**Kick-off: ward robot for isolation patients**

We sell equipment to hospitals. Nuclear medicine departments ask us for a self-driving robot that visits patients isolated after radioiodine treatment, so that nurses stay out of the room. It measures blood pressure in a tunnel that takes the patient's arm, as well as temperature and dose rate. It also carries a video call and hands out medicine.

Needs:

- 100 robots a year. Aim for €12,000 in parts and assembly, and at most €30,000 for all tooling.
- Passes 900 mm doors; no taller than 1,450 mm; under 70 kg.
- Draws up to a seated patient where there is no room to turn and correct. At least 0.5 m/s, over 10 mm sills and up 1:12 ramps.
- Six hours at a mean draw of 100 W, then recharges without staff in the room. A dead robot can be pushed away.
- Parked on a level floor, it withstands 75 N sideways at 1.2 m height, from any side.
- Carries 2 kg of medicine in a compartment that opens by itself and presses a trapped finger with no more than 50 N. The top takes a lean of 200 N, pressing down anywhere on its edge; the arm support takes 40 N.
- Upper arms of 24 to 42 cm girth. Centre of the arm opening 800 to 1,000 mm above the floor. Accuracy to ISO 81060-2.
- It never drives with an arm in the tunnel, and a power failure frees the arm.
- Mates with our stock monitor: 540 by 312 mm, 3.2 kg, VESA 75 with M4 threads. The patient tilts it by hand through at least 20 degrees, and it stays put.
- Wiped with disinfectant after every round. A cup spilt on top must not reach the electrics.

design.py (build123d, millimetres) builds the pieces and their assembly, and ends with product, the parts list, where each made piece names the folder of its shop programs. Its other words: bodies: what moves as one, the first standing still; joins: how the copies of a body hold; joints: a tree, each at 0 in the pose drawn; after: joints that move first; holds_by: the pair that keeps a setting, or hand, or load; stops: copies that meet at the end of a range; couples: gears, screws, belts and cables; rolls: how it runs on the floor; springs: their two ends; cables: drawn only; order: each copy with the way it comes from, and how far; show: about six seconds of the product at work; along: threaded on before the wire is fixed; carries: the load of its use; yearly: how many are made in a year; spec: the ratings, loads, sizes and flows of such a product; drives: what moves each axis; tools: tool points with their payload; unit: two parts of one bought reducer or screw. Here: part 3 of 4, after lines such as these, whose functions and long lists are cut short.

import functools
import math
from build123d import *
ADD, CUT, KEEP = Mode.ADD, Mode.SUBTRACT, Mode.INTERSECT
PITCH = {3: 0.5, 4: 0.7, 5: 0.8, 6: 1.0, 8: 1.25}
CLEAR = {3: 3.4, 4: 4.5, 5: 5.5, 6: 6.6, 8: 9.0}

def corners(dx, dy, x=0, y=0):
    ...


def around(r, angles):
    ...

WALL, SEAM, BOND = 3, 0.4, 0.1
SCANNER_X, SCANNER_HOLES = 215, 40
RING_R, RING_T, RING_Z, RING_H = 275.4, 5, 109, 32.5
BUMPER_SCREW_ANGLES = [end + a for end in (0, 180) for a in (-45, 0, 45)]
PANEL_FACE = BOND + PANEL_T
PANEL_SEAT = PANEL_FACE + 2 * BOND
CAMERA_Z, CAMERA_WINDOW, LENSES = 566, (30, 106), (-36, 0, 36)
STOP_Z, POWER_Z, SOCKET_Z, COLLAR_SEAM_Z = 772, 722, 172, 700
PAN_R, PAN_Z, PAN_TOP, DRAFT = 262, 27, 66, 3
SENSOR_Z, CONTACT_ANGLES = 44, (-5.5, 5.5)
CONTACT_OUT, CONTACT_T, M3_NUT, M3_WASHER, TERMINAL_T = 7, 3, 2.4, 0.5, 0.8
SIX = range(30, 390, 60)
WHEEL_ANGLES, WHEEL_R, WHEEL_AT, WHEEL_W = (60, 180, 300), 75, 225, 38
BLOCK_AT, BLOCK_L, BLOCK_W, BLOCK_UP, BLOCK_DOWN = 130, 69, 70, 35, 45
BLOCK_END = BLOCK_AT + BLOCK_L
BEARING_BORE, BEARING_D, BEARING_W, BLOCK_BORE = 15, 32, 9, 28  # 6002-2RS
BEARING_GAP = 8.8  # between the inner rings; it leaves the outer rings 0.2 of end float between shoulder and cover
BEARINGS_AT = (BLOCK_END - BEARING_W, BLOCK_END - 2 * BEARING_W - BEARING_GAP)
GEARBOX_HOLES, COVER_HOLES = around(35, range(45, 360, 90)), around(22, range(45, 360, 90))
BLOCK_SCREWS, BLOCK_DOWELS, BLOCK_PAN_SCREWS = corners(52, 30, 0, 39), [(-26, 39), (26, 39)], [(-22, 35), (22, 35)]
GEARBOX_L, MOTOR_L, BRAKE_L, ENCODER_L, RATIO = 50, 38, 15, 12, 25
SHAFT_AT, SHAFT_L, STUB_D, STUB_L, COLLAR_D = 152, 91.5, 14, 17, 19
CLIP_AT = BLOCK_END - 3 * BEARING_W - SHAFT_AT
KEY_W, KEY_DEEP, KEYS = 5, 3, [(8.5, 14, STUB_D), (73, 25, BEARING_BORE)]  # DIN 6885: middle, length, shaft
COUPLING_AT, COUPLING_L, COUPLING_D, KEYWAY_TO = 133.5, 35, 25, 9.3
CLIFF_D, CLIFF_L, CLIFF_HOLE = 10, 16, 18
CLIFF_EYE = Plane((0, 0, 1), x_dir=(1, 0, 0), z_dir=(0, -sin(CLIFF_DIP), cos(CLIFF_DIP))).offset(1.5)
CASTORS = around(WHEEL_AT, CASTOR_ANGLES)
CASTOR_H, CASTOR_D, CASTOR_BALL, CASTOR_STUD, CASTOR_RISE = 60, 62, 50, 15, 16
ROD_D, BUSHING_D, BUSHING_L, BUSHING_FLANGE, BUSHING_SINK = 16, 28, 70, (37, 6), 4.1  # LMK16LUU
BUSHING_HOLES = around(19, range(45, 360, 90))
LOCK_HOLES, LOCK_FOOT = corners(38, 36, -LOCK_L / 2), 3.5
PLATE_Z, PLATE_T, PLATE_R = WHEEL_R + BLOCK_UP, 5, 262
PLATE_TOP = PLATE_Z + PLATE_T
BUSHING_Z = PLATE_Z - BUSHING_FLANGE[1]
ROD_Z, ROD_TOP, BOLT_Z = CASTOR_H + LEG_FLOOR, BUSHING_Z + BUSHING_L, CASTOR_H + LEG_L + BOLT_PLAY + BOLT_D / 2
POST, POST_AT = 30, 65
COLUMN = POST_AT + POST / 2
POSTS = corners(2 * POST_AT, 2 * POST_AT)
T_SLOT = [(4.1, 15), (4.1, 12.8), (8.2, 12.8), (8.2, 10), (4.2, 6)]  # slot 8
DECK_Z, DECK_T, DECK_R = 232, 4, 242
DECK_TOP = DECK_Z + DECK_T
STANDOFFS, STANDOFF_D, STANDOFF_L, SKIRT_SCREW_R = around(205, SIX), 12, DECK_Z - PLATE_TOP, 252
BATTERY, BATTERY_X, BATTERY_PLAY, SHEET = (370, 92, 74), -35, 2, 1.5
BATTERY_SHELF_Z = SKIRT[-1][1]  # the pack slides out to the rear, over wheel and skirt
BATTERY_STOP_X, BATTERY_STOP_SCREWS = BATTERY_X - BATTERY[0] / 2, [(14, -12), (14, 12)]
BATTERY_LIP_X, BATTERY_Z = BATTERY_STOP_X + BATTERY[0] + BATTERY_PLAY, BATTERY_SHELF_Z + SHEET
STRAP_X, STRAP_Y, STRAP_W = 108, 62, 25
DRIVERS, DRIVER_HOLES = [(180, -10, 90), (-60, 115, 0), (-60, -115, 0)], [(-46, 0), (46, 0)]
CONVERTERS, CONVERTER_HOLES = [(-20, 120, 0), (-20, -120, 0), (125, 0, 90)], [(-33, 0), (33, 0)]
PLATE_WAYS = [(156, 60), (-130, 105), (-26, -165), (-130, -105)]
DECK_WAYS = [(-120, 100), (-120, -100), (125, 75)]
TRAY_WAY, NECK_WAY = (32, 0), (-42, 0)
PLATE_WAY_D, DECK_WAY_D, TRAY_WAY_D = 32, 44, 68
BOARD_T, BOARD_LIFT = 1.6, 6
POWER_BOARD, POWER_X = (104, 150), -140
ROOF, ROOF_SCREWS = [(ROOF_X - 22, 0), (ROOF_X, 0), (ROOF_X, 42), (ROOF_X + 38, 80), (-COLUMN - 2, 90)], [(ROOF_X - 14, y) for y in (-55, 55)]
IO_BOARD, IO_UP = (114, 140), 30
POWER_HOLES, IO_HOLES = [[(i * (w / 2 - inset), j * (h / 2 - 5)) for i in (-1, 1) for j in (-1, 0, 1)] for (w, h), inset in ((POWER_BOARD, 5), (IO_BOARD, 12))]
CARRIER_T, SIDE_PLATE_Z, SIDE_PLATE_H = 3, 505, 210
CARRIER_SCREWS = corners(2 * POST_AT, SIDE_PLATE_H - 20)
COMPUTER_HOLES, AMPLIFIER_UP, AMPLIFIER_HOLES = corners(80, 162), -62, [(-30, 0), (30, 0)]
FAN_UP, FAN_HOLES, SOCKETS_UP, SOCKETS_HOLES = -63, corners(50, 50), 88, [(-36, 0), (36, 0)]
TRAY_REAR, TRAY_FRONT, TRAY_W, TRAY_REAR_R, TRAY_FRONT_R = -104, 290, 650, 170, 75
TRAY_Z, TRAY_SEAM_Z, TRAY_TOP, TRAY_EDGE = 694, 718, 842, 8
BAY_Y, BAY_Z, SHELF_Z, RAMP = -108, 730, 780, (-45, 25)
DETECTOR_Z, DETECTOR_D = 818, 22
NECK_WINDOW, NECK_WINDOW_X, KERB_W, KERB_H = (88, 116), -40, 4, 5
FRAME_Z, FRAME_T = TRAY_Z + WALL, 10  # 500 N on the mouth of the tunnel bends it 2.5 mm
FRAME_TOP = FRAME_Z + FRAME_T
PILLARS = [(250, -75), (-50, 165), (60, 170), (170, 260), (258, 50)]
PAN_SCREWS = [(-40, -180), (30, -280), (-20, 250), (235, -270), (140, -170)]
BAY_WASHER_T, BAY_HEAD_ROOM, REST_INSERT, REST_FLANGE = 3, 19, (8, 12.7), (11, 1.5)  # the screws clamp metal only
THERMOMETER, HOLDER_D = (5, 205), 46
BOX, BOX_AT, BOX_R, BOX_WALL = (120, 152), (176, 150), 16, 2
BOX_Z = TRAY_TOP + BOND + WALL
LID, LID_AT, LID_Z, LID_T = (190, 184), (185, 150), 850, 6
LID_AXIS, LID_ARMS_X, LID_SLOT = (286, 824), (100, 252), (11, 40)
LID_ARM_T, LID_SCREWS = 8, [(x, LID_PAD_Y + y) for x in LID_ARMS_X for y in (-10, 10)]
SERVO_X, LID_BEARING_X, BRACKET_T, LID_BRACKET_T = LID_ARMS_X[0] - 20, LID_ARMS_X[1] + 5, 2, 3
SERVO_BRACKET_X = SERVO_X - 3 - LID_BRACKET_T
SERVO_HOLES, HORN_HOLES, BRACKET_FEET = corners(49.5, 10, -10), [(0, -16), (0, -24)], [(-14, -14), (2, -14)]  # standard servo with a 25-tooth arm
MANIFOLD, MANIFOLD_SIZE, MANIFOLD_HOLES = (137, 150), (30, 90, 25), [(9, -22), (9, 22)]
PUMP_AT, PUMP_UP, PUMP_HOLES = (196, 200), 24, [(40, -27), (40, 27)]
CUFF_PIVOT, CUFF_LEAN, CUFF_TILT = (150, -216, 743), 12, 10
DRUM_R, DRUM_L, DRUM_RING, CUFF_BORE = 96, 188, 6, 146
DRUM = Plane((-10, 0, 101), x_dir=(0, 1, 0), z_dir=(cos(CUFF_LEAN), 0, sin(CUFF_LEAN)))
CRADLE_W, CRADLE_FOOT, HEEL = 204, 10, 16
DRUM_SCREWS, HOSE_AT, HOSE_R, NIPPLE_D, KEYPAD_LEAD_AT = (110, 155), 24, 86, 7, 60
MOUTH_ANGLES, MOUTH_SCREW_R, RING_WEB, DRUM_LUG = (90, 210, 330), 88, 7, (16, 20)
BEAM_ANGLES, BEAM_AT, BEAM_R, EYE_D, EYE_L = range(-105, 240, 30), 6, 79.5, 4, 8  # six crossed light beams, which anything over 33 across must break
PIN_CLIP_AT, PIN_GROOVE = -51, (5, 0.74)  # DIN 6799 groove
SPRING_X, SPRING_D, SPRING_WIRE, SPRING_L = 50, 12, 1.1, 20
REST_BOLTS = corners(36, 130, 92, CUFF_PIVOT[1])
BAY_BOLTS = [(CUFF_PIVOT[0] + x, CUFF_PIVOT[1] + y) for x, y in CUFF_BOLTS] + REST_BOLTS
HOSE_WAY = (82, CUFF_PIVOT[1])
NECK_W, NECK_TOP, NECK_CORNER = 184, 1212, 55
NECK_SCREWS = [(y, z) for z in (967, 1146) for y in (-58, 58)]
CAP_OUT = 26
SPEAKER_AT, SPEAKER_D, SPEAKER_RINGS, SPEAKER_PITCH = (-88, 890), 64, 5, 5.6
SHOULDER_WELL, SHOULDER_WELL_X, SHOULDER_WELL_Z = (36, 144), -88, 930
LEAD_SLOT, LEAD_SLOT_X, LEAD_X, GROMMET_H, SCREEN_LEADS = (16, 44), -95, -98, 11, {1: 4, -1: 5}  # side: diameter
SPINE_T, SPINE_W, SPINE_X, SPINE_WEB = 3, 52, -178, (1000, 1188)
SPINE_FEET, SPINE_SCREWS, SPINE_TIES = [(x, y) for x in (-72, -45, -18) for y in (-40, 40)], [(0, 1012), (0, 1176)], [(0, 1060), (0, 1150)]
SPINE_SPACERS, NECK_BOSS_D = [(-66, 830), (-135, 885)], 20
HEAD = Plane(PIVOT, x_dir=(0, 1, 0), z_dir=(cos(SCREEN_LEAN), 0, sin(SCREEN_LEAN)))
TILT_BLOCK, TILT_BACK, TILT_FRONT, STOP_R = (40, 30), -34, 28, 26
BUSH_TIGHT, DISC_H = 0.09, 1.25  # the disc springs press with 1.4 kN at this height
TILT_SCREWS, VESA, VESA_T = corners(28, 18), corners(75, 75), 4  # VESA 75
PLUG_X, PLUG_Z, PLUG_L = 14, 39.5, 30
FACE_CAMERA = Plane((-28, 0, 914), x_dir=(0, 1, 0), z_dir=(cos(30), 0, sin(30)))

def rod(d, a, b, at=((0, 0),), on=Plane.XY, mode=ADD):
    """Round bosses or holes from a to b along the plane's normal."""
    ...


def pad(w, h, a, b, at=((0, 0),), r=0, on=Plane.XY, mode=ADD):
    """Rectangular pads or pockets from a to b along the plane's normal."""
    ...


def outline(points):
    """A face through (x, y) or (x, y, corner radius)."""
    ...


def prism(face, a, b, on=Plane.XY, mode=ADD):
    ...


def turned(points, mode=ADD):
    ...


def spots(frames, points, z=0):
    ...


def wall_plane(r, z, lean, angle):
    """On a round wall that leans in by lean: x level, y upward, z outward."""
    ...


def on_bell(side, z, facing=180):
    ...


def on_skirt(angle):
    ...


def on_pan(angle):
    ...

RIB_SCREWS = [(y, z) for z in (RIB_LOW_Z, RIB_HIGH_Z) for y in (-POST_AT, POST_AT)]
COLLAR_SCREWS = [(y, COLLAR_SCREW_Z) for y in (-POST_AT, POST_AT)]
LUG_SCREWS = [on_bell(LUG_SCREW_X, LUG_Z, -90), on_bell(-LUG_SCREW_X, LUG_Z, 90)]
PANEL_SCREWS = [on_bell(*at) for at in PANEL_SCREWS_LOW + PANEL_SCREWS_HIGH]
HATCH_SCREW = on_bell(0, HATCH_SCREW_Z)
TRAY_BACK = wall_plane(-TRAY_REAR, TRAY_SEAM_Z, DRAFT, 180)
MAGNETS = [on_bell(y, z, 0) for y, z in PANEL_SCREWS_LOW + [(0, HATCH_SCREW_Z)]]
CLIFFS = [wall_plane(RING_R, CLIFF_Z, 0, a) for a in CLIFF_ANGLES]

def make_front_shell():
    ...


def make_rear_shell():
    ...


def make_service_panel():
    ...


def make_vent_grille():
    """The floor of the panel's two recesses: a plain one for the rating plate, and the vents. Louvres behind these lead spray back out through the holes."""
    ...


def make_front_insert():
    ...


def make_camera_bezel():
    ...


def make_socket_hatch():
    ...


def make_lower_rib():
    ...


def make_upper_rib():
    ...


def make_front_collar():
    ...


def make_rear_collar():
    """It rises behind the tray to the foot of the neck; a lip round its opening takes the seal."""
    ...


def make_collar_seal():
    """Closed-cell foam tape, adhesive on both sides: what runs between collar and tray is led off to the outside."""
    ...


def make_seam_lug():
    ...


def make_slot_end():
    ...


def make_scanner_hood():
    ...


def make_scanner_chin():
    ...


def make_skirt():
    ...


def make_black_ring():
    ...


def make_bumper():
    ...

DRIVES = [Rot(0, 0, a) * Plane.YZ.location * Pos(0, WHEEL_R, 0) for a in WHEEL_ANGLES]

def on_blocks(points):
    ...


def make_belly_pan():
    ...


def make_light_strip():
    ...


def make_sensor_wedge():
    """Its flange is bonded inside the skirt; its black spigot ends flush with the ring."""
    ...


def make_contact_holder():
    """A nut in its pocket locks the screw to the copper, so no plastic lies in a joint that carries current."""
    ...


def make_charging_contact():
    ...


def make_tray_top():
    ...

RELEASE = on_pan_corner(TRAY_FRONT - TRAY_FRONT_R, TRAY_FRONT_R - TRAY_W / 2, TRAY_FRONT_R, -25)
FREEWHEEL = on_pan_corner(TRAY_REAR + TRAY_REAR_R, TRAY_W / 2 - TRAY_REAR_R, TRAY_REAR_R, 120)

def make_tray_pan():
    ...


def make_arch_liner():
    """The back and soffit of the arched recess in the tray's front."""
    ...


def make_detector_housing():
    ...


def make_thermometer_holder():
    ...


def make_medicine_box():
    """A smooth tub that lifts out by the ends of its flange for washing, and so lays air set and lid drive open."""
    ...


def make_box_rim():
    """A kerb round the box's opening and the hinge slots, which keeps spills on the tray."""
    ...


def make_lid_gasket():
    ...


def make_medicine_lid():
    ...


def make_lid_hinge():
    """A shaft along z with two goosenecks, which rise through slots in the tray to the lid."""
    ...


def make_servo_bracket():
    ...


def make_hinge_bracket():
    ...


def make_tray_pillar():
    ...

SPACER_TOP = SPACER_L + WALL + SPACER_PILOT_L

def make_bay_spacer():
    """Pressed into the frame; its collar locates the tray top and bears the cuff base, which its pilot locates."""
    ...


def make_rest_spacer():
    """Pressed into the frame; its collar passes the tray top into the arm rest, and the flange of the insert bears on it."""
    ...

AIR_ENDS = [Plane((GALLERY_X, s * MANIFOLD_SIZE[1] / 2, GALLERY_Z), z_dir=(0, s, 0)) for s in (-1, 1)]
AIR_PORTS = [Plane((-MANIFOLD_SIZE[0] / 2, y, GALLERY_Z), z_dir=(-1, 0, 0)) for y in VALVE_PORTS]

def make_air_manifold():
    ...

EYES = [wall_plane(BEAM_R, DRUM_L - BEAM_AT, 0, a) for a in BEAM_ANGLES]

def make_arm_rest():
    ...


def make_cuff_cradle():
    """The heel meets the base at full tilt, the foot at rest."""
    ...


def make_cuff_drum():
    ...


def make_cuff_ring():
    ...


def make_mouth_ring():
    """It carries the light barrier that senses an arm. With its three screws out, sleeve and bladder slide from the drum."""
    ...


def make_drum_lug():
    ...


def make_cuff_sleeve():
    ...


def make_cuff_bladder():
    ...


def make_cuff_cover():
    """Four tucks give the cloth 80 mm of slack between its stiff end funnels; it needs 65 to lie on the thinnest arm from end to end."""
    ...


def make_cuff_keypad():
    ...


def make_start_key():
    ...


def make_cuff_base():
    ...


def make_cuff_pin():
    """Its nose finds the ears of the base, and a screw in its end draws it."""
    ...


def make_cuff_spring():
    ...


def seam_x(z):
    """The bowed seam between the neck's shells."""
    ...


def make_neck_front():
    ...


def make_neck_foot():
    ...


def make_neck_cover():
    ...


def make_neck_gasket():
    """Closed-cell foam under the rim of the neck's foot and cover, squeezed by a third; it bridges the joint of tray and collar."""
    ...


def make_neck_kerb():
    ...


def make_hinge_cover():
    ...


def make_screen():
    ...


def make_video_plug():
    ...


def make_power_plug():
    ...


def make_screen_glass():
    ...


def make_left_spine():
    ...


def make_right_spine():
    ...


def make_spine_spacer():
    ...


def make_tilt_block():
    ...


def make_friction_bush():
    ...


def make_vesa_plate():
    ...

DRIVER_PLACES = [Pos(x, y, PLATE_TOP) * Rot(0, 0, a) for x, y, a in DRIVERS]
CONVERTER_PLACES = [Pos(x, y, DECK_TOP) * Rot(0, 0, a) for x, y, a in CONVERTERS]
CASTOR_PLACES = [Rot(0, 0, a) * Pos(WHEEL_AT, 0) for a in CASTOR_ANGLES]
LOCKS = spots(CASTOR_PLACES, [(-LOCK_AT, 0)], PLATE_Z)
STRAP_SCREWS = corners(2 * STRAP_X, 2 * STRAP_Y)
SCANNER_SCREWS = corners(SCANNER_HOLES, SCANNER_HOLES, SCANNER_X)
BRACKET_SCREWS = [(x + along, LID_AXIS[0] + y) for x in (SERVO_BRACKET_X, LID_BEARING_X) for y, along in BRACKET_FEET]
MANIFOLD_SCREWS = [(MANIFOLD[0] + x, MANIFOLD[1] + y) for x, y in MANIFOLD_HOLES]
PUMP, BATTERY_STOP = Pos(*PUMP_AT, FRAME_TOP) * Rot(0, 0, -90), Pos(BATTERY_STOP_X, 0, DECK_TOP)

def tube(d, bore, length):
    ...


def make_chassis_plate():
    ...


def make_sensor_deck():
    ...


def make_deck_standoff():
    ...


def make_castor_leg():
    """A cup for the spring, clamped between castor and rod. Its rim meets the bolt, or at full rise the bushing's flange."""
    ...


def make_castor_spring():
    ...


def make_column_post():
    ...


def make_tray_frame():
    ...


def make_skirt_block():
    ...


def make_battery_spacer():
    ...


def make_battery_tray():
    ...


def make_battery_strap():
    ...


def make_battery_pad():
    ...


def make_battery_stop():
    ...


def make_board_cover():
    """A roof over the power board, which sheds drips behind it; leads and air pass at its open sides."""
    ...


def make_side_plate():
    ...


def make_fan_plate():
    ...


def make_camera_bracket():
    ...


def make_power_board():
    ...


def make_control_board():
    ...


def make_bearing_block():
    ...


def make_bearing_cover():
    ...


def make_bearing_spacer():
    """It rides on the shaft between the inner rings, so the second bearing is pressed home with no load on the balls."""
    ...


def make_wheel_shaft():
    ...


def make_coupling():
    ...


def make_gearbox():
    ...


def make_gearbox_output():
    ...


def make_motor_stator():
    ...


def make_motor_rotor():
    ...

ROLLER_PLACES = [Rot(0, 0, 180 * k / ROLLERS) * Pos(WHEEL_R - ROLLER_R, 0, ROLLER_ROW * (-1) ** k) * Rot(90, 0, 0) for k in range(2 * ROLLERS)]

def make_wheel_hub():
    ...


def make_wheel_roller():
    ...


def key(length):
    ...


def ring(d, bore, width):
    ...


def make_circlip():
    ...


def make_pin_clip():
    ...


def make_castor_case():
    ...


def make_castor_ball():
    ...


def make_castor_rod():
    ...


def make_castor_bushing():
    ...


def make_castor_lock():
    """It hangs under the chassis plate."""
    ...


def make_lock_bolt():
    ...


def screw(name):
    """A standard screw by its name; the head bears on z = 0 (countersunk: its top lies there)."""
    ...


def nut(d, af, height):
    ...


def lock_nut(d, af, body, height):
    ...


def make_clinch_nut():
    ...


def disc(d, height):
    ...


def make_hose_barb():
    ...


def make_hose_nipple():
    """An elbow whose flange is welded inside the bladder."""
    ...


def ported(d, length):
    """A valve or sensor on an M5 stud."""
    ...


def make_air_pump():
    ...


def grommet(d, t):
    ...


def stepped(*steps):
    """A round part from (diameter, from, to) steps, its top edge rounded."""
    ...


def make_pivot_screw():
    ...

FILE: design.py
def make_slot_nut():
    with BuildPart() as p:
        half = [(3.9, -0.6), (3.9, -2.2), (7.6, -2.2), (7.6, -4.6), (5, -7.2)]
        prism(outline(half + [(-x, z) for x, z in half[::-1]]), -8, 8, Plane.XZ)
        rod(5, -8, 0, mode=CUT)
        with Locations((0, 5.2, T_SLOT[-1][1] - POST / 2 + 2)):
            Sphere(2)  # the sprung ball, pushed in by the slot's floor
    return p.part


def module(size, flange, holes, d, fins=0):
    """A cased unit on a 3 mm mounting flange."""
    with BuildPart() as p:
        pad(*size[:2], 0, size[2], r=2)
        pad(*flange, 0, 3, r=2)
        rod(CLEAR[d], 0, 3, holes, mode=CUT)
        if fins:
            pad(4, size[1], size[2] - 5, size[2], [(8 * k - 4 * (fins - 1), 0) for k in range(fins)], mode=CUT)
    return p.part


def make_service_sockets():
    with BuildPart() as p:
        add(module((60, 30, 42), (80, 30), SOCKETS_HOLES, 3))
        pad(13, 6, 32, 42, corners(36, 14), mode=CUT)
        pad(15, 13, 30, 42, mode=CUT)
    return p.part


def make_battery():
    with BuildPart() as p:
        pad(*BATTERY[:2], 0, BATTERY[2])
        fillet(p.edges(), 4)
    return p.part


def make_laser_scanner():
    with BuildPart() as p:
        pad(56, 56, 0, 25, r=6)
        rod(54, 25, 51)
        rod(3, 0, 8, corners(SCANNER_HOLES, SCANNER_HOLES), mode=CUT)
    return p.part


def make_depth_camera():
    with BuildPart() as p:
        pad(26, 100, 0, 29, r=12)
        rod(3, 0, 6, [(0, -20), (0, 20)], mode=CUT)
        rod(12, 28, 29, [(0, y) for y in LENSES], mode=CUT)
    return p.part


def make_fan():
    with BuildPart() as p:
        pad(60, 60, 0, 15, r=4)
        rod(57, 0, 15, mode=CUT)
        rod(CLEAR[3], 0, 15, FAN_HOLES, mode=CUT)
        rod(26, 1, 15)
        with Locations(*[Rot(0, 0, 360 * k / 7) * Pos(20, 0, 8) * Rot(40, 0, 0) for k in range(7)]):
            Box(17.4, 13, 1)
    return p.part


def make_charge_socket():
    with BuildPart() as p:
        pad(52, 26, 0, 3, r=4)
        pad(46, 20, 3, 4.5, r=3)
        rod(16, -20, 0)
    return p.part


def make_power_button():
    with BuildPart() as p:
        turned([(0, -20), (8, -20), (8, 0), (15, 0), (14.5, 5, 0.8), (12.5, 5, 0.8), (9.5, 1.5), (6.5, 1.5), (6.5, 3, 0.5), (0, 3)])
    return p.part


def make_thermometer():
    with BuildPart() as head:
        prism(outline([(-30, 88, 10), (46, 100, 8), (46, 126, 8), (-34, 130, 14)]), -18, 18, Plane.XZ)
        fillet(head.edges().filter_by(Plane.XZ), 6)
    with BuildPart() as p:
        turned([(0, 0), (16, 0, 3), (16, 60), (11.5, 104), (0, 104)])
        add(head.part)
        rod(9, 43, 47, [(0, 113)], Plane.YZ, CUT)
    return p.part


def make_speaker():
    r = SPEAKER_D / 2
    with BuildPart() as p:
        turned([(0, 8), (10, 8), (r - 2.5, 0), (r + 1, 0), (r + 1, 3), (16, 12), (16, 22), (0, 22)])
    return p.part


def make_lid_servo():
    with BuildPart() as p:
        pad(40, 20, -28, 10, [(-10, 0)], 1)
        pad(57, 19, -3, 0, [(-10, 0)], 2)
        rod(CLEAR[3], -3, 0, SERVO_HOLES, mode=CUT)
        turned([(0, 0.9), (6.1, 0.9), (6.1, 4.1), (4.05, 4.1), (4.05, 10), (0, 10)], CUT)
    return p.part


def make_servo_output():
    with BuildPart() as p:
        turned([(0, 1), (6, 1), (6, 4), (4, 4), (4, 10.5), (10, 10.5), (10, 15.5), (7, 15.5), (7, 16), (0, 16)])
        pad(9, 33, 12, 16, [(0, -12)], 4.5)
        rod(3, 12, 16, HORN_HOLES, mode=CUT)
    return p.part


def make_hose_grommet():
    with BuildPart() as p:
        turned([(7, -1.5), (10, -1.5), (10, 0), (8, 0), (8, 5.8), (7, 5.8)])
    return p.part


def make_lead_grommet():
    """It closes round both leads, and stands higher than the lip of the well."""
    w, length = LEAD_SLOT
    with BuildPart() as p:
        pad(w + 5, length + 5, 0, GROMMET_H, r=w)
        fillet(p.edges().group_by(Axis.Z)[-1], 3)
        pad(w, length, -WALL - 1, 0, r=w)
        for side, d in SCREEN_LEADS.items():
            rod(d, -WALL - 1, GROMMET_H, [(LEAD_X - LEAD_SLOT_X, side * PLUG_X)], mode=CUT)
    return p.part


def make_disc_spring():
    with BuildPart() as p:
        turned([(10, 0), (10, 1.1), (6, DISC_H), (5.1, DISC_H), (5.1, DISC_H - 1.1), (9, 0)])
    return p.part


def insert(d, length):
    with BuildPart() as p:
        rod(d + 1, -length, 0)
        rod(d, -length, 0, mode=CUT)
    return p.part


def make_rest_insert():
    with BuildPart() as p:
        for d, length in (REST_INSERT, REST_FLANGE):
            rod(d, -length, 0)
        rod(6, -REST_INSERT[1], 0, mode=CUT)
    return p.part


# ---- Where each copy stands
HERE, FLIP, ABOUT = Location(), Rot(180, 0, 0), Rot(0, 0, 180)
CUFF = Pos(CUFF_PIVOT)
TUNNEL, SCREEN = CUFF * DRUM.location, HEAD.location
HINGE = Pos(0, *LID_AXIS) * Plane.YZ.location
TRUNNION = SCREEN * Rot(0, 90, 0)
RIGHT, BACK, LEFT = [wall_plane(COLUMN, SIDE_PLATE_Z, 0, a).location for a in (90, 180, 270)]
FRONT = wall_plane(COLUMN, CAMERA_Z, 0, 0).location
POWER, CONTROL = Pos(POWER_X, 0, DECK_TOP + BOARD_LIFT), LEFT * Pos(0, IO_UP, CARRIER_T + BOARD_LIFT)
SHELL_FIXINGS = spots([wall_plane(COLUMN, 0, 0, a).location for a in (0, 180)], RIB_SCREWS + COLLAR_SCREWS)
PLATE_FIXINGS = spots([RIGHT, BACK, LEFT], CARRIER_SCREWS)
CAMERA_FIXINGS = spots([FRONT], [(-POST_AT, 0), (POST_AT, 0)])
CONTACTS = [on_pan(a).location for a in CONTACT_ANGLES]
STUDS = [contact * Pos(0, 0, -WALL - 0.03) * FLIP for contact in CONTACTS]
STOP, BUTTON, SOCKET = [on_bell(0, z).location for z in (STOP_Z, POWER_Z, SOCKET_Z)]
CUFF_PORT, INLET, GAUGE, DUMP, BLEED, RELIEF = [Pos(*MANIFOLD, FRAME_TOP) * on.location for on in AIR_ENDS + AIR_PORTS]
MOUTH_LUGS = [TUNNEL * Pos(0, 0, DRUM_L - RING_WEB) * Rot(0, 0, a) for a in MOUTH_ANGLES]
SPACERS = [Pos(x, 0, z) * Rot(90, 0, 0) for x, z in SPINE_SPACERS]
MOTOR_AT = BLOCK_AT - GEARBOX_L - MOTOR_L


def lifted(frames, *heights):
    return [f * Pos(0, 0, z) for f in frames for z in heights]


def level(points, z, turn=HERE):
    return [Pos(x, y, z) * turn for x, y in points]


def flipped(frames):
    return [f * FLIP for f in frames]


AT = {
    # Chassis and drives
    "Chassis plate": [Pos(0, 0, PLATE_Z)],
    "Bearing block": lifted(DRIVES, BLOCK_AT),
    "Bearing outer": lifted(DRIVES, *BEARINGS_AT),
    "Bearing inner": lifted(DRIVES, *BEARINGS_AT),
    "Bearing spacer": lifted(DRIVES, BEARINGS_AT[0] - BEARING_GAP),
    "Bearing cover": lifted(DRIVES, BLOCK_END),
    "Cover screw": spots(DRIVES, COVER_HOLES, BLOCK_END + 3),
    "Wheel shaft": lifted(DRIVES, SHAFT_AT),
    "Circlip": lifted(DRIVES, SHAFT_AT + CLIP_AT - 1),
    "Coupling key": spots(DRIVES, [(STUB_D / 2 - KEY_DEEP, 0)], SHAFT_AT + KEYS[0][0]),
    "Wheel key": spots(DRIVES, [(BEARING_BORE / 2 - KEY_DEEP, 0)], SHAFT_AT + KEYS[1][0]),
    "Coupling": lifted(DRIVES, COUPLING_AT),
    "Gearbox": lifted(DRIVES, BLOCK_AT),

    "Gearbox output": lifted(DRIVES, BLOCK_AT),
    "Sun pinion": lifted(DRIVES, BLOCK_AT - GEARBOX_L + 0.5),
    "Motor stator": lifted(DRIVES, MOTOR_AT),
    "Motor rotor": lifted(DRIVES, MOTOR_AT),
    "Motor brake": lifted(DRIVES, MOTOR_AT - BRAKE_L),
    "Motor encoder": lifted(DRIVES, MOTOR_AT - BRAKE_L - ENCODER_L),
    "Gearbox screw": flipped(spots(DRIVES, GEARBOX_HOLES, BLOCK_AT - 8)),
    "Wheel hub": lifted(DRIVES, WHEEL_AT),
    "Wheel roller": [w * r for w in lifted(DRIVES, WHEEL_AT) for r in ROLLER_PLACES],
    "Wheel washer": lifted(DRIVES, WHEEL_AT + WHEEL_W / 2),
    "Wheel screw": lifted(DRIVES, WHEEL_AT + WHEEL_W / 2 + 2),
    "Block dowel": level(on_blocks(BLOCK_DOWELS), PLATE_Z - 7.5),
    "Block screw": level(on_blocks(BLOCK_SCREWS), PLATE_TOP),
    "Castor bushing": lifted(CASTOR_PLACES, BUSHING_Z),
    "Bushing screw": flipped(spots(CASTOR_PLACES, BUSHING_HOLES, BUSHING_Z + BUSHING_SINK)),
    "Castor lock": LOCKS,
    "Lock bolt": LOCKS,
    "Lock screw": flipped(spots(LOCKS, LOCK_HOLES, -LOCK_FOOT)),
    "Castor leg": level(CASTORS, CASTOR_H),
    "Castor rod": level(CASTORS, ROD_Z),
    "Castor spring": level(CASTORS, ROD_Z),
    "Leg washer": level(CASTORS, ROD_TOP),
    "Leg screw": level(CASTORS, ROD_TOP + 3),
    "Castor case": level(CASTORS, CASTOR_H),
    "Castor ball": level(CASTORS, CASTOR_BALL / 2),
    # Column and electrics
    "Column post": level(POSTS, PLATE_TOP),
    "Post screw": level(POSTS, PLATE_Z, FLIP) + level(POSTS, FRAME_TOP),
    "Plate grommet": level(PLATE_WAYS, PLATE_Z),
    "Battery spacer": level(STRAP_SCREWS, PLATE_TOP),
    "Battery tray": [Pos(0, 0, BATTERY_SHELF_Z)],
    "Battery": [Pos(BATTERY_X, 0, BATTERY_Z)],
    "Battery strap": level([(-STRAP_X, 0), (STRAP_X, 0)], BATTERY_Z),
    "Battery pad": [Pos(x, 0, BATTERY_Z + BATTERY[2] / 2) * Rot(a, 0, 0) * Pos(0, 0, -across / 2 - BATTERY_PLAY)
                    for x in (-STRAP_X, STRAP_X) for a, across in ((90, BATTERY[1]), (180, BATTERY[2]), (270, BATTERY[1]))]
    + [Pos(BATTERY_LIP_X, 0, BATTERY_Z + 13) * Rot(0, -90, 0)],
    "Strap screw": level(STRAP_SCREWS, BATTERY_SHELF_Z + 2 * SHEET),
    "Battery stop": [BATTERY_STOP],
    "Battery stop screw": spots([BATTERY_STOP], BATTERY_STOP_SCREWS, BRACKET_T),
    "Motor driver": DRIVER_PLACES,
    "Driver screw": spots(DRIVER_PLACES, DRIVER_HOLES, 3),
    "Deck standoff": level(STANDOFFS, PLATE_TOP),
    "Standoff screw": level(STANDOFFS, PLATE_Z, FLIP) + level(STANDOFFS, DECK_TOP),
    "Sensor deck": [Pos(0, 0, DECK_Z)],
    "Deck grommet": level(DECK_WAYS, DECK_Z),
    "Laser scanner": [Pos(SCANNER_X, 0, DECK_TOP)],
    "Scanner screw": level(SCANNER_SCREWS, DECK_Z, FLIP),
    "Converter": CONVERTER_PLACES,
    "Converter screw": spots(CONVERTER_PLACES, CONVERTER_HOLES, 3),
    "Power board": [POWER],
    "Board cover": [Pos(0, 0, DECK_TOP)],
    "Board cover screw": level(ROOF_SCREWS, DECK_TOP + BRACKET_T),
    "Control board": [CONTROL],
    "Board spacer": spots([POWER], POWER_HOLES, -BOARD_LIFT) + spots([CONTROL], IO_HOLES, -BOARD_LIFT),
    "Board screw": spots([POWER], POWER_HOLES, BOARD_T) + spots([CONTROL], IO_HOLES, BOARD_T),
    "Slot nut": sorted(SHELL_FIXINGS + PLATE_FIXINGS + CAMERA_FIXINGS, key=lambda p: p.position.Z),
    "Side plate": [RIGHT, LEFT],
    "Fan plate": [BACK],
    "Camera bracket": [FRONT],
    "Plate screw": lifted(PLATE_FIXINGS, CARRIER_T) + lifted(CAMERA_FIXINGS, BRACKET_T),
    "Computer": lifted([RIGHT], CARRIER_T),
    "Amplifier": [LEFT * Pos(0, AMPLIFIER_UP, CARRIER_T)],
    "Service sockets": [BACK * Pos(0, SOCKETS_UP, CARRIER_T)],
    "Module screw": spots([RIGHT], COMPUTER_HOLES, CARRIER_T + 3) + spots([BACK * Pos(0, SOCKETS_UP)], SOCKETS_HOLES, CARRIER_T + 3)
    + spots([LEFT * Pos(0, AMPLIFIER_UP)], AMPLIFIER_HOLES, CARRIER_T + 3),
    "Fan": [BACK * Pos(0, FAN_UP, CARRIER_T)],
    "Fan screw": spots([BACK * Pos(0, FAN_UP)], FAN_HOLES, CARRIER_T + 15),
    "Depth camera": lifted([FRONT], 30 + BRACKET_T),
    "Camera screw": flipped(spots([FRONT], [(0, -20), (0, 20)], 30)),
    # Belly pan and skirt
    "Belly pan": [HERE],
    "Belly screw": level(on_blocks(BLOCK_PAN_SCREWS), PAN_Z - 0.05, FLIP),
    "Light strip": [HERE],
    "Ultrasonic sensor": [on_pan(a).location for a in SIX],
    "Sensor wedge": [on.location for on in CLIFFS],
    "Infrared sensor": [on.location * CLIFF_EYE.location for on in CLIFFS],
    "Sensor hub": [Pos(0, 0, PAN_Z + WALL)],
    "Contact holder": CONTACTS,
    "Charging contact": lifted(CONTACTS, CONTACT_OUT),
    "Contact screw": lifted(CONTACTS, CONTACT_OUT + CONTACT_T),
    "Contact nut": lifted(STUDS, M3_WASHER, M3_WASHER + M3_NUT + TERMINAL_T) + flipped(lifted(CONTACTS, CONTACT_OUT)),
    "Contact washer": STUDS,
    "Ring terminal": lifted(STUDS, M3_WASHER + M3_NUT),
    "Skirt": [HERE],
    "Skirt block": [Rot(0, 0, a) for a in SIX],
    "Skirt screw": level(around(SKIRT_SCREW_R, SIX), PLATE_TOP + 7),
    "Black ring": [Pos(0, 0, RING_Z)],
    "Bumper": [HERE, ABOUT],
    "Bumper screw": flipped(lifted([on_skirt(a).location for a in BUMPER_SCREW_ANGLES], -WALL - 0.03)),
    # Bell and waist
    "Front shell": [HERE],
    "Rear shell": [HERE],
    "Lower rib": [ABOUT, HERE],
    "Upper rib": [ABOUT, HERE],
    "Seam lug": [HERE, ABOUT],
    "Seam screw": [on.location for on in LUG_SCREWS],
    "Slot end": [Pos(SEAM - BOND - 2, 0, 0) * Plane.YZ.location, Pos(SEAM - BOND, 0, 0) * ABOUT * Plane.YZ.location],
    "Scanner hood": [HERE],
    "Scanner chin": [HERE],
    "Front collar": [ABOUT],
    "Rear collar": [HERE],
    "Collar seal": [TRAY_BACK.location],
    "Shell screw": lifted(SHELL_FIXINGS, 6),
    "Front insert": [HERE],
    "Camera bezel": [HERE],
    "Insert magnet": lifted([on.location for on in MAGNETS], -WALL),
    "Rib magnet": flipped(lifted([on.location for on in MAGNETS], -WALL - 0.05)),
    "Service panel": [HERE],
    "Vent grille": [HERE],
    "Socket hatch": [HERE],
    "Panel insert": lifted([on.location for on in PANEL_SCREWS[:2] + [HATCH_SCREW]], -WALL - 0.2) + lifted([on.location for on in PANEL_SCREWS[2:]], -BOND),
    "Panel screw": lifted([on.location for on in PANEL_SCREWS], PANEL_FACE + BOND) + lifted([HATCH_SCREW.location], PANEL_SEAT + 2),
    "Stop button": lifted([STOP], PANEL_SEAT + BOND),
    "Stop nut": flipped(lifted([STOP], -0.54)),
    "Power button": lifted([BUTTON], PANEL_SEAT),
    "Charge socket": lifted([SOCKET], -BOND),
    "Panel nut": flipped(lifted([BUTTON], -0.28) + lifted([SOCKET], -WALL - 0.4)),
    # Tray
    "Tray frame": [Pos(0, 0, FRAME_Z)],
    "Tray pan": [HERE],
    "Tray top": [HERE],
    "Tray grommet": level([TRAY_WAY], FRAME_Z),
    "Neck grommet": level([NECK_WAY], FRAME_Z),
    "Pan screw": level(PAN_SCREWS, TRAY_Z, FLIP),
    "Tray pillar": level(PILLARS, FRAME_TOP),
    "Pillar insert": level(PILLARS, FRAME_TOP, FLIP),
    "Pillar screw": level(PILLARS, TRAY_Z, FLIP),
    "Arch liner": [HERE],
    "Detector housing": [HERE],
    "Radiation detector": [Pos(TRAY_FRONT + 8, 0, DETECTOR_Z) * Rot(0, 90, 0)],
    "Thermometer holder": [Pos(*THERMOMETER, TRAY_TOP)],
    "Thermometer": [Pos(*THERMOMETER, TRAY_TOP - 57)],
    "Medicine box": [Pos(*BOX_AT, BOX_Z)],
    "Box rim": [Pos(0, 0, BOX_Z - WALL)],
    "Lid gasket": [Pos(*BOX_AT, LID_Z)],
    "Medicine lid": [Pos(*LID_AT, LID_Z)],
    "Lid hinge": [HINGE],
    "Lid insert": level(LID_SCREWS, LID_Z),
    "Lid screw": level(LID_SCREWS, LID_Z + LID_T),
    "Servo bracket": lifted([HINGE], SERVO_BRACKET_X),
    "Hinge bracket": lifted([HINGE], LID_BEARING_X),
    "Bracket screw": level(BRACKET_SCREWS, FRAME_Z, FLIP),
    "Lid servo": lifted([HINGE], SERVO_X),
    "Lid servo output": lifted([HINGE], SERVO_X),
    "Servo screw": spots([HINGE], SERVO_HOLES, SERVO_X),
    "Horn screw": spots([HINGE], HORN_HOLES, LID_ARMS_X[0] + LID_ARM_T / 2),
    "Air manifold": [Pos(*MANIFOLD, FRAME_TOP)],
    "Manifold screw": level(MANIFOLD_SCREWS, FRAME_TOP + MANIFOLD_SIZE[2]),
    "Air pump": [PUMP],
    "Pump screw": spots([PUMP], PUMP_HOLES, 3),
    "Hose barb": [CUFF_PORT, INLET],
    "Bleed valve": [BLEED],
    "Dump valve": [DUMP],
    "Relief valve": [RELIEF],
    "Pressure sensor": [GAUGE],
    "Release button": lifted([RELEASE.location], 2 * BOND),
    "Brake button": lifted([FREEWHEEL.location], 2 * BOND),
    "Release nut": flipped(lifted([RELEASE.location], -WALL - 0.45) + lifted([FREEWHEEL.location], -WALL - 0.4)),
    # Blood pressure tunnel
    "Bay spacer": level(BAY_BOLTS[:4], FRAME_TOP),
    "Rest spacer": level(REST_BOLTS, FRAME_TOP),
    "Bay washer": level(BAY_BOLTS, FRAME_Z, FLIP),
    "Bay screw": level(BAY_BOLTS, FRAME_Z - BAY_WASHER_T, FLIP),
    "Clinch nut": level(BAY_BOLTS[:4], BAY_Z + 3),
    "Arm rest": [HERE],
    "Rest insert": level(REST_BOLTS, FRAME_TOP + SPACER_TOP, FLIP),
    "Cuff base": [CUFF],
    "Cuff cradle": [CUFF],
    "Hose grommet": [Pos(*HOSE_WAY, BAY_Z - WALL)],
    "Cuff pin": [CUFF * Rot(-90, 0, 0)],
    "Pin clip": [CUFF * Rot(-90, 0, 0) * Pos(0, 0, PIN_CLIP_AT - 0.72)],
    "Cuff spring": [CUFF * Pos(SPRING_X, 0, -CRADLE_FOOT)],
    "Cuff drum": [TUNNEL],
    "Cuff ring": [TUNNEL],
    "Mouth ring": [TUNNEL * Pos(0, 0, DRUM_L) * FLIP],
    "Drum lug": MOUTH_LUGS,
    "Lug insert": spots(MOUTH_LUGS, [(MOUTH_SCREW_R, 0)]),
    "Mouth screw": spots(MOUTH_LUGS, [(MOUTH_SCREW_R, 0)], RING_WEB),
    "Arm sensor": flipped([TUNNEL * on.location for on in EYES]),
    "Cuff sleeve": [TUNNEL],
    "Cuff bladder": [TUNNEL],
    "Hose nipple": [TUNNEL],
    "Cuff cover": [TUNNEL],
    "Cuff keypad": [TUNNEL],
    "Start key": [TUNNEL],
    "Drum nut": [TUNNEL * Pos(0, WALL + 0.06 - DRUM_R, s) * Rot(-90, 0, 0) for s in DRUM_SCREWS],
    "Drum screw": [TUNNEL * Pos(0, -DRUM_R - 4.05, s) * Rot(90, 0, 0) for s in DRUM_SCREWS],
    # Neck and screen
    "Left spine": [HERE],
    "Right spine": [HERE],
    "Tie screw": [Pos(SPINE_X, y, z) * Rot(0, -90, 0) for y, z in SPINE_TIES],
    "Tie nut": [Pos(SPINE_X + 2 * SPINE_T, y, z) * Rot(0, 90, 0) for y, z in SPINE_TIES],
    "Spine spacer": lifted(SPACERS, SPINE_T - SPINE_W / 2),
    "Spacer screw": lifted(SPACERS, SPINE_W / 2),
    "Spacer nut": flipped(lifted(SPACERS, -SPINE_W / 2)),
    "Spine screw": level(SPINE_FEET, FRAME_TOP + SPINE_T),
    "Tilt block": [SCREEN],
    "Friction bush": lifted([TRUNNION, TRUNNION * FLIP], SPINE_T - SPINE_W / 2),
    "Pivot screw": lifted([TRUNNION * FLIP], SPINE_W / 2),
    "Disc spring": lifted([TRUNNION], SPINE_W / 2) + flipped(lifted([TRUNNION], SPINE_W / 2 + 2 * DISC_H)),
    "Pivot washer": lifted([TRUNNION], SPINE_W / 2 + 2 * DISC_H),
    "Pivot nut": lifted([TRUNNION], SPINE_W / 2 + 2 * DISC_H + 2),
    "Stop screw": [SCREEN * Pos(-TILT_BLOCK[0] / 2, 0, -STOP_R) * Rot(0, -90, 0)],
    "Neck front": [HERE],
    "Neck foot": [HERE],
    "Neck cover": [HERE],
    "Neck gasket": [Pos(0, 0, TRAY_TOP)],
    "Neck kerb": [Pos(NECK_WINDOW_X, 0, TRAY_TOP + BOND)],
    "Neck screw": [Pos(SPINE_X, y, z) * Rot(0, -90, 0) for y, z in SPINE_SCREWS],
    "Neck cover screw": [Pos(seam_x(z) - 5, y, z) * Rot(0, -90, 0) for y, z in NECK_SCREWS],
    "Screw cap": [Pos(seam_x(z) - CAP_OUT, y, z) * Rot(0, -90, 0) for y, z in NECK_SCREWS[:2]],
    "Speaker": [Pos(SPEAKER_AT[0], s * (NECK_W / 2 - WALL - BOND), SPEAKER_AT[1]) * Rot(90 * s, 0, 0) for s in (-1, 1)],
    "Face camera": lifted([FACE_CAMERA.location], 1),
    "Lead grommet": [Pos(LEAD_SLOT_X, 0, SHOULDER_WELL_Z)],
    "Hinge cover": [SCREEN],
    "Vesa plate": lifted([SCREEN], TILT_FRONT),
    "Tilt screw": spots([SCREEN], TILT_SCREWS, TILT_FRONT + VESA_T),
    "Screen": [SCREEN],
    "Screen glass": [SCREEN],
    "Video plug": [SCREEN],
    "Power plug": [SCREEN],
    "Screen screw": flipped(spots([SCREEN], VESA, TILT_FRONT)),
}


def copies(name, piece):
    return [place * piece for place in AT[name]]


if __name__ == "__main__":
    assembly = Compound(children=[
        *copies("Chassis plate", make_chassis_plate()),  # Chassis plate
        *copies("Bearing block", make_bearing_block()),  # Bearing block
        *copies("Bearing outer", ring(BEARING_D, 20.6, BEARING_W)),  # Bearing outer
        *copies("Bearing inner", tube(20.4, BEARING_BORE, BEARING_W)),  # Bearing inner
        *copies("Bearing spacer", make_bearing_spacer()),  # Bearing spacer
        *copies("Bearing cover", make_bearing_cover()),  # Bearing cover
        *copies("Cover screw", screw("ISO10642 M3x10")),  # Cover screw
        *copies("Wheel shaft", make_wheel_shaft()),  # Wheel shaft
        *copies("Circlip", make_circlip()),  # Circlip
        *copies("Coupling key", key(KEYS[0][1])),  # Coupling key
        *copies("Wheel key", key(KEYS[1][1])),  # Wheel key
        *copies("Coupling", make_coupling()),  # Coupling
        *copies("Gearbox", make_gearbox()),  # Gearbox
        *copies("Gearbox output", make_gearbox_output()),  # Gearbox output
        *copies("Sun pinion", tube(14, 8, 25)),  # Sun pinion
        *copies("Motor stator", make_motor_stator()),  # Motor stator
        *copies("Motor rotor", make_motor_rotor()),  # Motor rotor
        *copies("Motor brake", tube(48, 8.2, BRAKE_L)),  # Motor brake
        *copies("Motor encoder", tube(36, 8.2, ENCODER_L)),  # Motor encoder
        *copies("Gearbox screw", screw("ISO4762 M5x16")),  # Gearbox screw
        *copies("Wheel hub", make_wheel_hub()),  # Wheel hub
        *copies("Wheel roller", make_wheel_roller()),  # Wheel roller
        *copies("Wheel washer", tube(22, 6.6, 2)),  # Wheel washer
        *copies("Wheel screw", screw("ISO7380 M6x12")),  # Wheel screw
        *copies("Block dowel", stepped((5, 0, 12))),  # Block dowel
        *copies("Block screw", screw("ISO4762 M6x16")),  # Block screw
        *copies("Castor bushing", make_castor_bushing()),  # Castor bushing
        *copies("Bushing screw", screw("ISO4762 M4x8")),  # Bushing screw
        *copies("Castor lock", make_castor_lock()),  # Castor lock
        *copies("Lock bolt", make_lock_bolt()),  # Lock bolt
        *copies("Lock screw", screw("ISO4762 M4x8")),  # Lock screw
        *copies("Castor leg", make_castor_leg()),  # Castor leg
        *copies("Castor rod", make_castor_rod()),  # Castor rod
        *copies("Castor spring", make_castor_spring()),  # Castor spring
        *copies("Leg washer", tube(28, 9, 3)),  # Leg washer
        *copies("Leg screw", screw("ISO4762 M8x20")),  # Leg screw
        *copies("Castor case", make_castor_case()),  # Castor case
        *copies("Castor ball", make_castor_ball()),  # Castor ball
        *copies("Column post", make_column_post()),  # Column post
        *copies("Post screw", screw("ISO4762 M8x25")),  # Post screw
        *copies("Plate grommet", grommet(PLATE_WAY_D, PLATE_T)),  # Plate grommet
        *copies("Battery spacer", make_battery_spacer()),  # Battery spacer
        *copies("Battery tray", make_battery_tray()),  # Battery tray
        *copies("Battery", make_battery()),  # Battery
        *copies("Battery strap", make_battery_strap()),  # Battery strap
        *copies("Battery pad", make_battery_pad()),  # Battery pad
        *copies("Strap screw", screw("ISO4762 M4x45")),  # Strap screw
        *copies("Battery stop", make_battery_stop()),  # Battery stop
        *copies("Battery stop screw", screw("ISO4762 M4x6")),  # Battery stop screw
        *copies("Motor driver", module((80, 56, 30), (100, 56), DRIVER_HOLES, 4, 5)),  # Motor driver
        *copies("Driver screw", screw("ISO4762 M4x8")),  # Driver screw
        *copies("Deck standoff", make_deck_standoff()),  # Deck standoff
        *copies("Standoff screw", screw("ISO4762 M6x16")),  # Standoff screw
        *copies("Sensor deck", make_sensor_deck()),  # Sensor deck
        *copies("Deck grommet", grommet(DECK_WAY_D, DECK_T)),  # Deck grommet
        *copies("Laser scanner", make_laser_scanner()),  # Laser scanner
        *copies("Scanner screw", screw("ISO7380 M3x10")),  # Scanner screw
        *copies("Converter", module((54, 44, 22), (76, 20), CONVERTER_HOLES, 4, 3)),  # Converter
        *copies("Converter screw", screw("ISO4762 M4x8")),  # Converter screw
        *copies("Power board", make_power_board()),  # Power board
        *copies("Board cover", make_board_cover()),  # Board cover
        *copies("Board cover screw", screw("ISO4762 M4x8")),  # Board cover screw
        *copies("Control board", make_control_board()),  # Control board
        *copies("Board spacer", tube(6, 3.2, BOARD_LIFT)),  # Board spacer
        *copies("Board screw", screw("ISO4762 M3x12")),  # Board screw
        *copies("Slot nut", make_slot_nut()),  # Slot nut
        *copies("Side plate", make_side_plate()),  # Side plate
        *copies("Fan plate", make_fan_plate()),  # Fan plate
        *copies("Camera bracket", make_camera_bracket()),  # Camera bracket
        *copies("Plate screw", screw("ISO7380 M5x10")),  # Plate screw
        *copies("Computer", module((108, 150, 36), (96, 172), COMPUTER_HOLES, 3, 12)),  # Computer
        *copies("Amplifier", module((48, 34, 16), (70, 20), AMPLIFIER_HOLES, 3)),  # Amplifier
        *copies("Service sockets", make_service_sockets()),  # Service sockets
        *copies("Module screw", screw("ISO4762 M3x6")),  # Module screw
        *copies("Fan", make_fan()),  # Fan
        *copies("Fan screw", screw("ISO4762 M3x20")),  # Fan screw
        *copies("Depth camera", make_depth_camera()),  # Depth camera
        *copies("Camera screw", screw("ISO4762 M3x6")),  # Camera screw
        *copies("Belly pan", make_belly_pan()),  # Belly pan
        *copies("Belly screw", screw("ISO7380 M4x12")),  # Belly screw
        *copies("Light strip", make_light_strip()),  # Light strip
        *copies("Ultrasonic sensor", stepped((13.9, -22, 0), (17, 0, 2))),  # Ultrasonic sensor
        *copies("Sensor wedge", make_sensor_wedge()),  # Sensor wedge
        *copies("Infrared sensor", stepped((CLIFF_D + 3, -CLIFF_L - 2, -CLIFF_L), (CLIFF_D, -CLIFF_L, 0))),  # Infrared sensor
        *copies("Sensor hub", stepped((50, 0, 12))),  # Sensor hub
        *copies("Contact holder", make_contact_holder()),  # Contact holder
        *copies("Charging contact", make_charging_contact()),  # Charging contact
        *copies("Contact screw", screw("ISO10642 M3x20")),  # Contact screw
        *copies("Contact nut", nut(3, 5.5, M3_NUT)),  # Contact nut
        *copies("Contact washer", tube(7, 3.2, M3_WASHER)),  # Contact washer
        *copies("Ring terminal", tube(6, 3.2, TERMINAL_T)),  # Ring terminal
        *copies("Skirt", make_skirt()),  # Skirt
        *copies("Skirt block", make_skirt_block()),  # Skirt block
        *copies("Skirt screw", screw("ISO4762 M4x12")),  # Skirt screw
        *copies("Black ring", make_black_ring()),  # Black ring
        *copies("Bumper", make_bumper()),  # Bumper
        *copies("Bumper screw", screw("ISO7380 M4x8")),  # Bumper screw
        *copies("Front shell", make_front_shell()),  # Front shell
        *copies("Rear shell", make_rear_shell()),  # Rear shell
        *copies("Lower rib", make_lower_rib()),  # Lower rib
        *copies("Upper rib", make_upper_rib()),  # Upper rib
        *copies("Seam lug", make_seam_lug()),  # Seam lug
        *copies("Seam screw", screw("TAPPING 2.9x9.5")),  # Seam screw
        *copies("Slot end", make_slot_end()),  # Slot end
        *copies("Scanner hood", make_scanner_hood()),  # Scanner hood
        *copies("Scanner chin", make_scanner_chin()),  # Scanner chin
        *copies("Front collar", make_front_collar()),  # Front collar
        *copies("Rear collar", make_rear_collar()),  # Rear collar
        *copies("Collar seal", make_collar_seal()),  # Collar seal
        *copies("Shell screw", screw("ISO4762 M5x12")),  # Shell screw
        *copies("Front insert", make_front_insert()),  # Front insert
        *copies("Camera bezel", make_camera_bezel()),  # Camera bezel
        *copies("Insert magnet", disc(6, 3)),  # Insert magnet
        *copies("Rib magnet", disc(4, 6)),  # Rib magnet
        *copies("Service panel", make_service_panel()),  # Service panel
        *copies("Vent grille", make_vent_grille()),  # Vent grille
        *copies("Socket hatch", make_socket_hatch()),  # Socket hatch
        *copies("Panel insert", insert(3, 5)),  # Panel insert
        *copies("Panel screw", screw("ISO7380 M3x12")),  # Panel screw
        *copies("Stop button", stepped((22, -34, 0), (30, 0, 4), (20, 4, 10), (40, 10, 22))),  # Stop button
        *copies("Stop nut", tube(28, 22, 5)),  # Stop nut
        *copies("Power button", make_power_button()),  # Power button
        *copies("Charge socket", make_charge_socket()),  # Charge socket
        *copies("Panel nut", tube(21, 16, 4)),  # Panel nut
        *copies("Tray frame", make_tray_frame()),  # Tray frame
        *copies("Tray pan", make_tray_pan()),  # Tray pan
        *copies("Tray top", make_tray_top()),  # Tray top
        *copies("Tray grommet", grommet(TRAY_WAY_D, FRAME_T)),  # Tray grommet
        *copies("Neck grommet", grommet(DECK_WAY_D, FRAME_T)),  # Neck grommet
        *copies("Pan screw", screw("ISO7380 M4x10")),  # Pan screw
        *copies("Tray pillar", make_tray_pillar()),  # Tray pillar
        *copies("Pillar insert", insert(4, 8)),  # Pillar insert
        *copies("Pillar screw", screw("ISO7380 M4x20")),  # Pillar screw
        *copies("Arch liner", make_arch_liner()),  # Arch liner
        *copies("Detector housing", make_detector_housing()),  # Detector housing
        *copies("Radiation detector", stepped((DETECTOR_D, -70, 0))),  # Radiation detector
        *copies("Thermometer holder", make_thermometer_holder()),  # Thermometer holder
        *copies("Thermometer", make_thermometer()),  # Thermometer
        *copies("Medicine box", make_medicine_box()),  # Medicine box
        *copies("Box rim", make_box_rim()),  # Box rim
        *copies("Lid gasket", make_lid_gasket()),  # Lid gasket
        *copies("Medicine lid", make_medicine_lid()),  # Medicine lid
        *copies("Lid hinge", make_lid_hinge()),  # Lid hinge
        *copies("Lid insert", insert(3, 5)),  # Lid insert
        *copies("Lid screw", screw("ISO10642 M3x10")),  # Lid screw
        *copies("Servo bracket", make_servo_bracket()),  # Servo bracket
        *copies("Hinge bracket", make_hinge_bracket()),  # Hinge bracket
        *copies("Bracket screw", screw("ISO4762 M4x16")),  # Bracket screw
        *copies("Lid servo", make_lid_servo()),  # Lid servo
        *copies("Lid servo output", make_servo_output()),  # Lid servo output
        *copies("Servo screw", screw("ISO4762 M3x6")),  # Servo screw
        *copies("Horn screw", screw("ISO4762 M3x12")),  # Horn screw
        *copies("Air manifold", make_air_manifold()),  # Air manifold
        *copies("Manifold screw", screw("ISO4762 M4x35")),  # Manifold screw
        *copies("Air pump", make_air_pump()),  # Air pump
        *copies("Pump screw", screw("ISO4762 M4x12")),  # Pump screw
        *copies("Hose barb", make_hose_barb()),  # Hose barb
        *copies("Bleed valve", ported(15, 38)),  # Bleed valve
        *copies("Dump valve", ported(20, 44)),  # Dump valve
        *copies("Relief valve", ported(12, 26)),  # Relief valve
        *copies("Pressure sensor", ported(12, 24)),  # Pressure sensor
        *copies("Release button", stepped((10, -20, 0), (14, 0, 5), (15, 5, 16))),  # Release button
        *copies("Brake button", stepped((10, -20, 0), (14, 0, 3), (10, 3, 6))),  # Brake button
        *copies("Release nut", tube(13, 10, 3)),  # Release nut
        *copies("Bay spacer", make_bay_spacer()),  # Bay spacer
        *copies("Rest spacer", make_rest_spacer()),  # Rest spacer
        *copies("Bay washer", tube(17, 6.4, BAY_WASHER_T)),  # Bay washer
        *copies("Bay screw", screw("ISO7380 M6x45")),  # Bay screw
        *copies("Clinch nut", make_clinch_nut()),  # Clinch nut
        *copies("Arm rest", make_arm_rest()),  # Arm rest
        *copies("Rest insert", make_rest_insert()),  # Rest insert

        *copies("Cuff base", make_cuff_base()),  # Cuff base
        *copies("Cuff cradle", make_cuff_cradle()),  # Cuff cradle
        *copies("Hose grommet", make_hose_grommet()),  # Hose grommet
        *copies("Cuff pin", make_cuff_pin()),  # Cuff pin
        *copies("Pin clip", make_pin_clip()),  # Pin clip
        *copies("Cuff spring", make_cuff_spring()),  # Cuff spring
        *copies("Cuff drum", make_cuff_drum()),  # Cuff drum
        *copies("Cuff ring", make_cuff_ring()),  # Cuff ring
        *copies("Mouth ring", make_mouth_ring()),  # Mouth ring
        *copies("Drum lug", make_drum_lug()),  # Drum lug
        *copies("Lug insert", insert(3, 5)),  # Lug insert
        *copies("Mouth screw", screw("ISO7380 M3x12")),  # Mouth screw
        *copies("Arm sensor", stepped((EYE_D, -EYE_L, 0))),  # Arm sensor
        *copies("Cuff sleeve", make_cuff_sleeve()),  # Cuff sleeve
        *copies("Cuff bladder", make_cuff_bladder()),  # Cuff bladder
        *copies("Hose nipple", make_hose_nipple()),  # Hose nipple
        *copies("Cuff cover", make_cuff_cover()),  # Cuff cover
        *copies("Cuff keypad", make_cuff_keypad()),  # Cuff keypad
        *copies("Start key", make_start_key()),  # Start key
        *copies("Drum nut", nut(4, 7, 2)),  # Drum nut
        *copies("Drum screw", screw("ISO7380 M4x10")),  # Drum screw
        *copies("Left spine", make_left_spine()),  # Left spine
        *copies("Right spine", make_right_spine()),  # Right spine
        *copies("Tie screw", screw("ISO7380 M5x16")),  # Tie screw
        *copies("Tie nut", lock_nut(5, 8, 4.7, 6.2)),  # Tie nut
        *copies("Spine spacer", make_spine_spacer()),  # Spine spacer
        *copies("Spacer screw", screw("ISO4762 M6x60")),  # Spacer screw
        *copies("Spacer nut", lock_nut(6, 10, 5.2, 7)),  # Spacer nut
        *copies("Spine screw", screw("ISO4762 M5x12")),  # Spine screw
        *copies("Tilt block", make_tilt_block()),  # Tilt block
        *copies("Friction bush", make_friction_bush()),  # Friction bush
        *copies("Pivot screw", make_pivot_screw()),  # Pivot screw
        *copies("Disc spring", make_disc_spring()),  # Disc spring
        *copies("Pivot washer", tube(20, 10.5, 2)),  # Pivot washer
        *copies("Pivot nut", lock_nut(8, 13, 6.8, 9.2)),  # Pivot nut
        *copies("Stop screw", screw("ISO4762 M5x10")),  # Stop screw
        *copies("Neck front", make_neck_front()),  # Neck front
        *copies("Neck foot", make_neck_foot()),  # Neck foot
        *copies("Neck cover", make_neck_cover()),  # Neck cover
        *copies("Neck gasket", make_neck_gasket()),  # Neck gasket
        *copies("Neck kerb", make_neck_kerb()),  # Neck kerb
        *copies("Neck screw", screw("TAPPING 4.2x16")),  # Neck screw
        *copies("Neck cover screw", screw("TAPPING 3.5x16")),  # Neck cover screw
        *copies("Screw cap", stepped((8.2, -9, 0))),  # Screw cap
        *copies("Speaker", make_speaker()),  # Speaker
        *copies("Face camera", stepped((14, -30, 0))),  # Face camera
        *copies("Lead grommet", make_lead_grommet()),  # Lead grommet
        *copies("Hinge cover", make_hinge_cover()),  # Hinge cover
        *copies("Vesa plate", make_vesa_plate()),  # Vesa plate
        *copies("Tilt screw", screw("ISO10642 M4x12")),  # Tilt screw
        *copies("Screen", make_screen()),  # Screen
        *copies("Screen glass", make_screen_glass()),  # Screen glass
        *copies("Video plug", make_video_plug()),  # Video plug
        *copies("Power plug", make_power_plug()),  # Power plug
        *copies("Screen screw", screw("ISO7380 M4x10")),  # Screen screw
    ])


# ---- Pieces
WHITE, PAINTED, IVORY = "#f1f0ea plastic", "#f1f0ea paint", "#e8e4d6 paint"
GEARMOTOR = "planetary gearbox 25:1, 60 mm frame, with flat brushless motor 24 V 100 W 3000 rpm, spring brake 0.2 N m and 1000-line encoder"
OMNI = "double-row omni wheel 150 mm, keyed 15 mm bore"
SERVO = "metal-gear servo 40 x 20 x 38, 5 V, 2 N m stall, with sprung overload arm (servo saver) that gives way at 0.8 N m"
KEYPAD = "self-adhesive membrane keypad"
MONITOR = "curved 24 inch monitor 19 V 25 W, VESA 75, with its video and supply leads"
CASTOR = "ball castor, 50 mm nylon ball, stud M8 x 15, 1000 N"
LOCK = "solenoid bolt 24 V 3 W, continuous duty, out by its spring, with flyback diode; 10 mm pin, 8 mm stroke, 1000 N across it"
BLADDER = "tunnel cuff bladder of coated fabric with welded elbow nipple, arms of 24 to 42 cm"


def made(material, finish):
    return {"material": material, "finish": finish}


def unit(what, finish, grams, **more):
    return {"bought": what, "finish": finish, "grams": grams, **more}


def tapped_in(d, points, z0, z1):
    return [{"male": False, "d": d, "pitch": PITCH.get(d, 1), "from": [x, y, z0], "to": [x, y, z1]} for x, y in points]


def threaded(d, pitch, z0, z1):
    return [{"male": True, "d": d, "pitch": pitch, "from": [0, 0, z0], "to": [0, 0, z1]}]


PORT_THREAD = threaded(5, PITCH[5], 0, -5)
BUMPER_THREADS = [{"male": False, "d": 4, "pitch": PITCH[4], "from": list(on.origin), "to": list(on.offset(7).origin)} for on in map(on_skirt, BUMPER_SCREW_ANGLES[:3])]
PIECES = {
    "Chassis plate": made("mild steel S235", "black paint"),
    "Bearing block": made("aluminium 6061-T6", "aluminium"),
    "Bearing outer": {"bought": "BEARING 6002"},
    "Bearing inner": {"bought": "BEARING 6002"},
    "Bearing spacer": made("aluminium 6061-T6", "aluminium"),
    "Bearing cover": made("aluminium 5052-H32", "aluminium"),
    "Cover screw": {"bought": "ISO10642 M3x10"},
    "Wheel shaft": made("steel C45", "steel"),
    "Circlip": unit("circlip DIN 471 15x1", "blackened steel", 1, flexible=True, material="spring steel"),
    "Coupling key": unit("parallel key DIN 6885 A 5x5x14", "steel", 3),
    "Wheel key": unit("parallel key DIN 6885 A 5x5x25", "steel", 5),
    "Coupling": made("steel C45", "steel"),
    "Gearbox": unit(GEARMOTOR, "steel", 620),
    "Gearbox output": unit(GEARMOTOR, "steel", 200),
    "Sun pinion": unit(GEARMOTOR, "steel", 20),
    "Motor stator": unit(GEARMOTOR, "black paint", 380),
    "Motor rotor": unit(GEARMOTOR, "steel", 190),
    "Motor brake": unit(GEARMOTOR, "zinc steel", 160),
    "Motor encoder": unit(GEARMOTOR, "black plastic", 30),
    "Gearbox screw": {"bought": "ISO4762 M5x16"},
    "Wheel hub": unit(OMNI, "aluminium", 600, material="aluminium"),
    "Wheel roller": unit(OMNI, "dark grey rubber", 20, material="polyurethane"),
    "Wheel washer": unit("washer DIN 440 M6", "zinc steel", 5),
    "Wheel screw": {"bought": "ISO7380 M6x12"},
    "Block dowel": {"bought": "ISO2338 5x12"},
    "Block screw": {"bought": "ISO4762 M6x16"},
    "Castor bushing": unit("flanged linear ball bushing LMK16LUU", "steel", 190),
    "Bushing screw": {"bought": "ISO4762 M4x8"},
    "Castor lock": unit(LOCK, "zinc steel", 130),
    "Lock bolt": unit(LOCK, "stainless steel", 30),
    "Lock screw": {"bought": "ISO4762 M4x8"},
    "Castor leg": made("aluminium 6061-T6", "aluminium"),
    "Castor rod": unit("hardened and ground linear shaft 16 g6 x 110, tapped M8 at both ends", "chrome", 155, material="hardened shaft steel",
                       threads=tapped_in(8, [(0, 0)], 0, 20) + tapped_in(8, [(0, 0)], ROD_TOP - ROD_Z, ROD_TOP - ROD_Z - 20)),
    "Castor spring": made("spring steel", "zinc steel"),
    "Leg washer": unit("washer DIN 440 M8", "zinc steel", 13),
    "Leg screw": {"bought": "ISO4762 M8x20"},
    "Castor case": unit(CASTOR, "blackened steel", 300, threads=threaded(8, PITCH[8], 0, CASTOR_STUD)),
    "Castor ball": unit(CASTOR, "black plastic", 75, material="PA6"),
    "Column post": made("aluminium 6063-T6", "aluminium"),
    "Post screw": {"bought": "ISO4762 M8x25"},
    "Plate grommet": unit("rubber grommet 32 x 5", "black rubber", 2, material="rubber"),
    "Battery spacer": made("aluminium 6061-T6", "aluminium"),
    "Battery tray": made("galvanised steel DX51D", "zinc steel"),
    "Battery": unit("lithium-ion battery pack 24 V 40 Ah of 56 cells 21700, with 40 A fuse, BMS protection, thermistor, CAN gauge, switch input and a 2 A reserve output", "blue plastic", 4900),
    "Battery strap": made("galvanised steel DX51D", "zinc steel"),
    "Battery pad": made("foam", "grey rubber"),
    "Strap screw": {"bought": "ISO4762 M4x45"},
    "Battery stop": made("galvanised steel DX51D", "zinc steel"),
    "Battery stop screw": {"bought": "ISO4762 M4x6"},
